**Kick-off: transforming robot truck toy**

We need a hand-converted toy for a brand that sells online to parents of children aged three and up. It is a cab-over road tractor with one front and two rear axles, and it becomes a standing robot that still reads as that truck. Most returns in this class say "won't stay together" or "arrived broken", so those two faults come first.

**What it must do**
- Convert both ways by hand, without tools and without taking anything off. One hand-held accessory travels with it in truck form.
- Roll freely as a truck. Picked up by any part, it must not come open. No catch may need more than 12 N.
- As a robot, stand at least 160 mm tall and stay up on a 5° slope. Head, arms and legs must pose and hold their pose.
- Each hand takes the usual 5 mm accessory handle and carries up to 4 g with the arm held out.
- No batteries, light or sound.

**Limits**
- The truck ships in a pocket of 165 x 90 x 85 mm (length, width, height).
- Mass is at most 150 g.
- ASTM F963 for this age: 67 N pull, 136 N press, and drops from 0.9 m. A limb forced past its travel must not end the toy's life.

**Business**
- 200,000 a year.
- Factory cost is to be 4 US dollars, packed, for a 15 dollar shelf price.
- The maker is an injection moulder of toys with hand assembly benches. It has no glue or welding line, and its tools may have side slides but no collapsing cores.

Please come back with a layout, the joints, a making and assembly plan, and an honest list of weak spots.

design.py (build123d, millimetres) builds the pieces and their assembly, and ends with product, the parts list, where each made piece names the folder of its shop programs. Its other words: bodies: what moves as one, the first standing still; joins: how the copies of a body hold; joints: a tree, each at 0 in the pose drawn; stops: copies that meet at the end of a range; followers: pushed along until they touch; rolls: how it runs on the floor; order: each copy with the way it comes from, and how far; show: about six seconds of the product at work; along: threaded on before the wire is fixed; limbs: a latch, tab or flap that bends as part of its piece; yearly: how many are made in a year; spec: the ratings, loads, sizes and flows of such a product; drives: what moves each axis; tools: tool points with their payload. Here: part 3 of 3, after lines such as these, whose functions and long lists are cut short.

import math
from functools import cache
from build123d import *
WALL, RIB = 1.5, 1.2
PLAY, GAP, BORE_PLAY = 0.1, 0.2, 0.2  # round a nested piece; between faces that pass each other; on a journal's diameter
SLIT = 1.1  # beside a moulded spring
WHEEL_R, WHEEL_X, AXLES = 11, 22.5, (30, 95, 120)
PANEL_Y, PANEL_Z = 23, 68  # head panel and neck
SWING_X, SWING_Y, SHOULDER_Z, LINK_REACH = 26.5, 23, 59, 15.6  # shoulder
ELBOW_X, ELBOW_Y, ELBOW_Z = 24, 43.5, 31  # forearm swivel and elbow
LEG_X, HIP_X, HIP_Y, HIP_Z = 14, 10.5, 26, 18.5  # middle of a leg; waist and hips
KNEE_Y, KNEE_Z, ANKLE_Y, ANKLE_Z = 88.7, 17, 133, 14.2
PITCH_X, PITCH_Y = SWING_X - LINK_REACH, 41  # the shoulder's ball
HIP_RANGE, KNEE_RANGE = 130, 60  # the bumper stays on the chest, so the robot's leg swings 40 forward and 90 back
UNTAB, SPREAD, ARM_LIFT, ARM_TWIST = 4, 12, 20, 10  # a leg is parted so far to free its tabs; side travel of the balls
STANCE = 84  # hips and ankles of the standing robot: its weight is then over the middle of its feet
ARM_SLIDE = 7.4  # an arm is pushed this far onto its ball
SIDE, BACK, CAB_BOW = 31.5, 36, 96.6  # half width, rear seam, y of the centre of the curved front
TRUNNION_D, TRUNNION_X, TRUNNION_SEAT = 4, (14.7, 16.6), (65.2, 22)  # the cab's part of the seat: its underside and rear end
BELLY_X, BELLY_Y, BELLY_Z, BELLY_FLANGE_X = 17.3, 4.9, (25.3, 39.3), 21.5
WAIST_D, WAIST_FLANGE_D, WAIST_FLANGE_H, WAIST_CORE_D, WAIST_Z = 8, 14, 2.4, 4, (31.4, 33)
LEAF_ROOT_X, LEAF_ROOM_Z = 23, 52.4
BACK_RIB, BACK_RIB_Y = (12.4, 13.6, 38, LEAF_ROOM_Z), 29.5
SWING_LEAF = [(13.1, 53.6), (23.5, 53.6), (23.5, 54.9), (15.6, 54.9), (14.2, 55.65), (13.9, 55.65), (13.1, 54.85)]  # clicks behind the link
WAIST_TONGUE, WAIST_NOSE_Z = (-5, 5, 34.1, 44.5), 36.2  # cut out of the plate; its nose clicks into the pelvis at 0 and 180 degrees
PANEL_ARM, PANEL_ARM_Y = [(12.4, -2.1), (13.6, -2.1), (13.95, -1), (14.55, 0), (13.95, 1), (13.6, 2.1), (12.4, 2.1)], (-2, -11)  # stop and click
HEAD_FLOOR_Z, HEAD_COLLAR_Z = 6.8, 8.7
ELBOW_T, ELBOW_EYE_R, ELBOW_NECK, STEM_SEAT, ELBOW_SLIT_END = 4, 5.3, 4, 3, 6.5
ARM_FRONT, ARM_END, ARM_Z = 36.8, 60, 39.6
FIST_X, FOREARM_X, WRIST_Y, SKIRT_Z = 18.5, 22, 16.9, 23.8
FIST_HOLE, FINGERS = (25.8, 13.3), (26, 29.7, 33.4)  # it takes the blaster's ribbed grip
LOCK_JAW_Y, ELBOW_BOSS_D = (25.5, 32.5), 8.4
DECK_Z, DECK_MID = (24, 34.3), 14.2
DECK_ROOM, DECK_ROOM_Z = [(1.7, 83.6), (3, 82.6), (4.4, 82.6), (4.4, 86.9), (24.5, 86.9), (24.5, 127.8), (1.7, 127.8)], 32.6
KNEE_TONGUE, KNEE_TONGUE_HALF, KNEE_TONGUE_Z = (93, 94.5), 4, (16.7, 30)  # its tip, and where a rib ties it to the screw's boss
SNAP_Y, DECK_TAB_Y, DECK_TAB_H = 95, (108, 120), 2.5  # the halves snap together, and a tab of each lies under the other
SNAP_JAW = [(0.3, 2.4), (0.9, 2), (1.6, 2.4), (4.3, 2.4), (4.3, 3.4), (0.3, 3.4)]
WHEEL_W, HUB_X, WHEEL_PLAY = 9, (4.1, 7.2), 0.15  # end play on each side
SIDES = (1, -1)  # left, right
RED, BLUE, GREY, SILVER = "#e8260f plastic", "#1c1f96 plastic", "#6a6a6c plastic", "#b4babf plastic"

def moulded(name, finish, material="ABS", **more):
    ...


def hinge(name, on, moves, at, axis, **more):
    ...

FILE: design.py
def ball(name, on, moves, at, axis, ranges, **more):
    return {**hinge(name, on, moves, at, axis, range=ranges, **more), "type": "ball"}


def click(name, piece, against, corner, far_corner, root, axis, degrees):
    """A moulded spring that bends about its root and presses on other pieces."""
    box = [[bound(a, b) for a, b in zip(corner, far_corner)] for bound in (min, max)]
    limbs.append({"name": name, "of": piece, "box": box, "at": root, "axis": axis, "range": [0, degrees]})
    followers.append({"joint": name, "between": [name, *against], "toward": -1})


def left_and_right(**values):
    """Joint values for both sides; hip_turn stands for hip.turn."""
    return {f"{side} {joint.replace('_', '.')}": value for joint, value in values.items() for side in ("left", "right")}


def legs_apart(tilt, lean):
    """With the legs along the truck, tilt parts them; when they hang down, lean does."""
    return {"left hip.tilt": tilt, "right hip.tilt": -tilt, "left hip.lean": lean, "right hip.lean": -lean}


def put(*copies, way=None, travel=None, **more):
    return {"put": list(copies), **({"from": way, "travel": travel} if way else {}), **more}


bodies = {"torso": ["Cab-1"], "head panel": ["Head panel-1"], "head": ["Face-1", "Helmet-1", "Screw-11"], "pelvis": ["Pelvis-1"]}
ARMS_OUT = left_and_right(hip_turn=90, swivel=90, swing=90)
joints = [
    hinge("head panel", "torso", "head panel", [0, PANEL_Y, PANEL_Z], [1, 0, 0], range=[0, 180], holds_by=["Head panel-1", "Cab-1"], after=ARMS_OUT),
    hinge("neck", "head panel", "head", [0, PANEL_Y, PANEL_Z - HEAD_FLOOR_Z], [0, 0, 1], holds_by=["Head panel-1", "Face-1"], after={**ARMS_OUT, "head panel": 180}),
    hinge("waist", "torso", "pelvis", [0, HIP_Y, BELLY_Z[0]], [0, 0, 1], holds_by=["Pelvis-1", "Torso back-1"], after=left_and_right(hip_turn=90), lifted=True),
]
stops = [{"joint": "head panel", "at": at, "between": ["Head panel-1", "Cab-1"]} for at in (0, 180)]
joins = [[piece, "Lower front-1", "stake"] for piece in ("Grille-1", "Lamp left-1", "Lamp right-1")]
joins.append(["Blaster-1", "Calf right-1", "snap"])  # stowed; in play it is pulled off and put in a fist
wheels, legs, arms, limbs, followers = [], [], [], [], []
click("waist tongue", "Torso back-1", ["Pelvis-1"], (WAIST_TONGUE[0] - SLIT / 2, HIP_Y + 6, WAIST_TONGUE[2] - SLIT / 2),
      (WAIST_TONGUE[1] + SLIT / 2, BACK + 1, WAIST_TONGUE[3] - PLAY), [0, BACK - WALL / 2, WAIST_TONGUE[3]], [1, 0, 0], 4)

for n, (s, side) in enumerate(zip(SIDES, ("left", "right")), 1):
    link_, arm_, cover_, elbow_, forearm_ = f"Shoulder link-{n}", f"Upper arm {side}-1", f"Arm cover {side}-1", f"Elbow link-{n}", f"Forearm {side}-1"
    thigh_, shin_, calf_, foot_ = f"Thigh {side}-1", f"Shin {side}-1", f"Calf {side}-1", f"Foot-{n}"
    swing_pin, knee_pin, ankle_pin = (f"Long pin-{n + k}" for k in (0, 2, 4))
    cover_screw, shin_screws = f"Screw-{n + 4}", [f"Screw-{n + 6}", f"Screw-{n + 8}"]
    bodies.update({
        f"{side} shoulder": [link_],
        f"{side} upper arm": [arm_, cover_, cover_screw],
        f"{side} elbow link": [elbow_],
        f"{side} forearm": [forearm_],
        f"{side} thigh": [thigh_],
        f"{side} shin": [shin_, calf_, knee_pin, *shin_screws, f"Short pin-{n + 2}", f"Short pin-{n + 4}"] + ["Blaster-1"] * (s < 0),
        f"{side} foot": [foot_, ankle_pin],
    })
    down, parted = left_and_right(hip_turn=90), legs_apart(UNTAB, 0)
    out = {**down, f"{side} swivel": 90, f"{side} swing": 90}
    # "lifted": the toy is converted in the hand; arms and waist are also posed while it stands on its feet
    # "after" frees a joint's whole range; the first quarter turn of a swivel needs only the legs down
    joints += [
        hinge(f"{side} swing", "torso", f"{side} shoulder", [s * SWING_X, SWING_Y, SHOULDER_Z], [0, 0, -s], range=[0, 90], holds_by=[swing_pin, link_],
              after={**down, f"{side} swivel": 90}, lifted=True),
        ball(f"{side} pitch", f"{side} shoulder", f"{side} upper arm", [s * PITCH_X, PITCH_Y, SHOULDER_Z], [0, -s, 0],
             {"turn": [-180, 180], "tilt": [-ARM_TWIST, ARM_TWIST], "lean": [-ARM_LIFT, 0]}, holds_by=[link_, arm_], after=out, lifted=True),
        hinge(f"{side} swivel", f"{side} upper arm", f"{side} elbow link", [s * ELBOW_X, ELBOW_Y, ARM_Z + STEM_SEAT / 2], [0, 0, s], holds_by=[elbow_, cover_],
              after={**down, f"{side} swing": 90, f"{side} elbow": 90}, lifted=True),
        hinge(f"{side} elbow", f"{side} elbow link", f"{side} forearm", [s * ELBOW_X, ELBOW_Y, ELBOW_Z], [1, 0, 0], range=[0, 90], holds_by=[elbow_, forearm_],
              after=out, lifted=True),
        ball(f"{side} hip", "pelvis", f"{side} thigh", [s * HIP_X, HIP_Y, HIP_Z], [-1, 0, 0],
             {"turn": [0, HIP_RANGE], "tilt": sorted([0, s * UNTAB]), "lean": sorted([0, s * SPREAD])}, holds_by=["Pelvis-1", thigh_],
             after={**parted, f"{side} hip.turn": 90}, lifted=True),
        hinge(f"{side} knee", f"{side} thigh", f"{side} shin", [s * LEG_X, KNEE_Y, KNEE_Z], [-1, 0, 0], range=[0, KNEE_RANGE], holds_by=[knee_pin, thigh_],
              after=parted, lifted=True),
        hinge(f"{side} ankle", f"{side} shin", f"{side} foot", [s * LEG_X, ANKLE_Y, ANKLE_Z], [1, 0, 0], range=[0, 90], holds_by=[ankle_pin, calf_], lifted=True),
    ]
    for joint, at, between in (("swing", 0, [cover_, "Torso back-1"]), ("swing", 90, [link_, "Torso back-1"]), ("elbow", 0, [elbow_, forearm_]),
                               ("elbow", 90, [elbow_, forearm_]), ("hip.turn", 0, [thigh_, "Torso back-1"]), ("hip.turn", HIP_RANGE, [thigh_, "Lower front-1"]),
                               ("knee", 0, [thigh_, calf_]), ("knee", KNEE_RANGE, [thigh_, calf_]), ("ankle", 0, [foot_, calf_]), ("ankle", 90, [foot_, calf_])):
        stops.append({"joint": f"{side} {joint}", "at": at, "between": between})
    joins += [[swing_pin, "Torso back-1", "press"], [knee_pin, calf_, "press"], [ankle_pin, foot_, "press"],
              [arm_, link_, "snap"], [forearm_, elbow_, "snap"], [thigh_, "Pelvis-1", "snap"]]

    x, root = PANEL_ARM[0][0], PANEL_ARM_Y[0]
    click(f"{side} hatch spring", "Head panel-1", ["Cab-1", "Torso back-1"], (s * (x - GAP), PANEL_ARM_Y[1] - 1, -3), (s * TRUNNION_X[1], root - PLAY, 3),
          [s * (x + 1), PANEL_Y + root, PANEL_Z], [0, 0, -s], 4)
    (x, z), (_, top) = SWING_LEAF[0], SWING_LEAF[4]
    click(f"{side} swing leaf", "Torso back-1", [link_], (s * (x - 1), BACK_RIB_Y - 1, z - GAP), (s * (LEAF_ROOT_X - PLAY), BACK + 1, top + GAP),
          [s * LEAF_ROOT_X, BACK - WALL, z + RIB / 2], [0, -s, 0], 5)
    (tip, z), root = KNEE_TONGUE_Z, sum(KNEE_TONGUE) / 2
    click(f"{side} knee tongue", shin_, [thigh_], (s * (LEG_X - KNEE_TONGUE_HALF - 1), KNEE_TONGUE[0] - 1, tip - 1),
          (s * (LEG_X + KNEE_TONGUE_HALF + 1), KNEE_TONGUE[1] + 1, z - PLAY), [s * LEG_X, root, z], [1, 0, 0], 4)
    for up, place in ((1, "upper"), (-1, "lower")):
        root = SIDE - WALL - GAP
        click(f"{side} {place} lock jaw", forearm_, ["Torso back-1"], (s * (FOREARM_X - 1), LOCK_JAW_Y[0] - 1, ELBOW_Z),
              (s * root, LOCK_JAW_Y[1] + 1, ELBOW_Z + up * 3), [s * root, sum(LOCK_JAW_Y) / 2, ELBOW_Z + up * WALL], [0, s * up, 0], 3)
    click(f"deck jaw {n}", "Shin right-1", ["Shin left-1"], (0, SNAP_Y, DECK_Z[0] - 1),
          (-SNAP_JAW[3][0] - 1, SNAP_Y + s * (SNAP_JAW[-1][1] + SLIT / 2), DECK_ROOM_Z - PLAY), [-2, SNAP_Y + s * 3, DECK_ROOM_Z], [s, 0, 0], 4)

    for k, (place, y) in enumerate(zip(("front", "middle", "rear"), AXLES)):
        name, number = f"{side} {place} wheel", n + 2 * k
        bodies[name] = [f"Wheel-{number}"]
        joints.append(hinge(name, f"{side} shin" if k else "torso", name, [s * (WHEEL_X + sum(HUB_X) / 2), y, WHEEL_R], [1, 0, 0]))
        joins.append([f"Short pin-{number}", calf_ if k else "Torso back-1", "press"])
        wheels.append([name, f"Wheel-{number}"])
    legs.append({"group": f"{side} leg", "steps": [
        put(thigh_), put(calf_, way=[0, 1, 0], travel=15), put(knee_pin, way=[-s, 0, 0], travel=16),
        put(shin_, way=[0, 0, 1], travel=20), put(*shin_screws, way=[0, 0, -1], travel=25),
        put(foot_, way=[0, 0, -1], travel=15), put(ankle_pin, way=[-s, 0, 0], travel=16),
        *[put("Blaster-1", way=[1, 0, 0], travel=10)] * (s < 0)]})
    arms.append({"group": f"{side} arm", "steps": [
        put(elbow_), put(arm_, way=[0, 1, 0], travel=14), put(cover_, way=[0, -1, 0], travel=10),
        put(cover_screw, way=[0, -1, 0], travel=12), put(forearm_, way=[s, 0, 0], travel=16)]})

product = {
    "name": "Transforming robot truck",
    "yearly": 200000,
    "pieces": {
        **moulded("Cab", RED), **moulded("Glazing", "#45484b plastic", "PC"), **moulded("Lower front", RED),
        **moulded("Grille", SILVER, set=True), **moulded("Lamp left", SILVER, set=True), **moulded("Lamp right", SILVER, set=True),
        **moulded("Torso back", RED), **moulded("Head panel", RED), **moulded("Face", BLUE), **moulded("Helmet", BLUE),
        **moulded("Shoulder link", GREY, "acetal (POM)"), **moulded("Elbow link", GREY, "acetal (POM)"), **moulded("Pelvis", GREY, "acetal (POM)"),
        **moulded("Upper arm left", RED), **moulded("Upper arm right", RED), **moulded("Arm cover left", RED), **moulded("Arm cover right", RED),
        **moulded("Forearm left", RED), **moulded("Forearm right", RED), **moulded("Thigh left", GREY), **moulded("Thigh right", GREY), **moulded("Foot", GREY),
        **moulded("Shin left", BLUE), **moulded("Shin right", BLUE), **moulded("Calf left", BLUE), **moulded("Calf right", BLUE),
        **moulded("Wheel", "#2e2f30 plastic", "PP"), **moulded("Blaster", GREY, "PP"),
        "Short pin": {"folder": "short_pin", "material": "cold-heading steel C10C", "finish": "blackened steel"},
        "Long pin": {"folder": "long_pin", "material": "cold-heading steel C10C", "finish": "nickel"},
        "Screw": {"bought": "TAPPING 2.3x8"},
    },
    "bodies": bodies,
    "joins": joins,
    "joints": joints,
    "stops": stops,
    "limbs": limbs,
    "followers": followers,
    "drives": [],  # it has no motor: every axis is turned by hand, and kept by friction or a click
    "rolls": {"along": [0, -1, 0], "wheels": wheels},
    "tools": [{"on": f"Forearm {side}-1", "at": [s * FIST_HOLE[0], FIST_HOLE[1], ELBOW_Z], "payload_kg": 0.004} for s, side in zip(SIDES, ("left", "right"))],
    "order": [
        *legs,
        {"group": "legs", "steps": [put("Pelvis-1"), put("@left leg", way=[1, 0, 0], travel=15), put("@right leg", way=[-1, 0, 0], travel=15)]},
        {"group": "head", "steps": [
            put("Head panel-1"), put("Face-1", way=[0, 1, 0], travel=15), put("Helmet-1", way=[0, -1, 0], travel=15), put("Screw-11", way=[0, -1, 0], travel=15)]},
        {"group": "back", "steps": [
            put("Torso back-1"), put("Shoulder link-1", "Shoulder link-2", way=[0, -1, 0], travel=30), put("Long pin-1", "Long pin-2", way=[0, 0, 1], travel=20),
            put("@legs", path=[[0, -WAIST_FLANGE_D / 2 - 1, 0], [0, 0, -35]])]},
        *arms,
        put("Lower front-1"), put("Lamp left-1", "Lamp right-1", "Grille-1", way=[0, -1, 0], travel=10),
        put("Cab-1", way=[0, 1, 0], travel=30), put("Glazing-1", way=[0, 1, 0], travel=40), put("@head", way=[0, 1, 0], travel=30),
        put("@back", way=[0, 1, 0], travel=20),
        put("Screw-1", "Screw-2", "Screw-3", "Screw-4", way=[0, 1, 0], travel=28),
        put("@left arm", path=[[0, ARM_SLIDE, 0], [40, 0, 0]]), put("@right arm", path=[[0, ARM_SLIDE, 0], [-40, 0, 0]]),
        *(put(*(f"{piece}-{n + 2 * k}" for k in range(len(AXLES))), way=[s, 0, 0], travel=14) for piece in ("Wheel", "Short pin") for n, s in enumerate(SIDES, 1)),
    ],
    "show": [
        {"move": {"roll": 60}, "seconds": 0.8},
        {"move": legs_apart(UNTAB, 0), "seconds": 0.3},
        {"move": {**left_and_right(hip_turn=90, ankle=90), **legs_apart(0, UNTAB)}, "seconds": 1},
        {"move": {"waist": 180, **left_and_right(swivel=90)}, "seconds": 1},
        {"move": left_and_right(swing=90), "seconds": 0.8},
        {"move": {"head panel": 180, **left_and_right(elbow=80)}, "seconds": 1},
        {"move": {"neck": 35, "left pitch.lean": -15, "right pitch.turn": 70, "right elbow": 30, "left pitch.turn": -20,
                  "left hip.turn": 65, "left knee": 45}, "seconds": 0.9},
        {"move": {"neck": -25, "left pitch.lean": 0, "right pitch.turn": -15, "left pitch.turn": 60,
                  "left hip.turn": 90, "left knee": 0, "right hip.turn": 65, "right knee": 45}, "seconds": 0.9},
        {"move": {"neck": 0, "right pitch.turn": 15, "left pitch.turn": 0, "right knee": 0, **left_and_right(hip_turn=STANCE, ankle=STANCE)}, "seconds": 0.7},
        {"move": legs_apart(0, 0), "seconds": 0.3},
    ],
    "spec": {"grams": 125, "size": [80, 150, 76]},
}
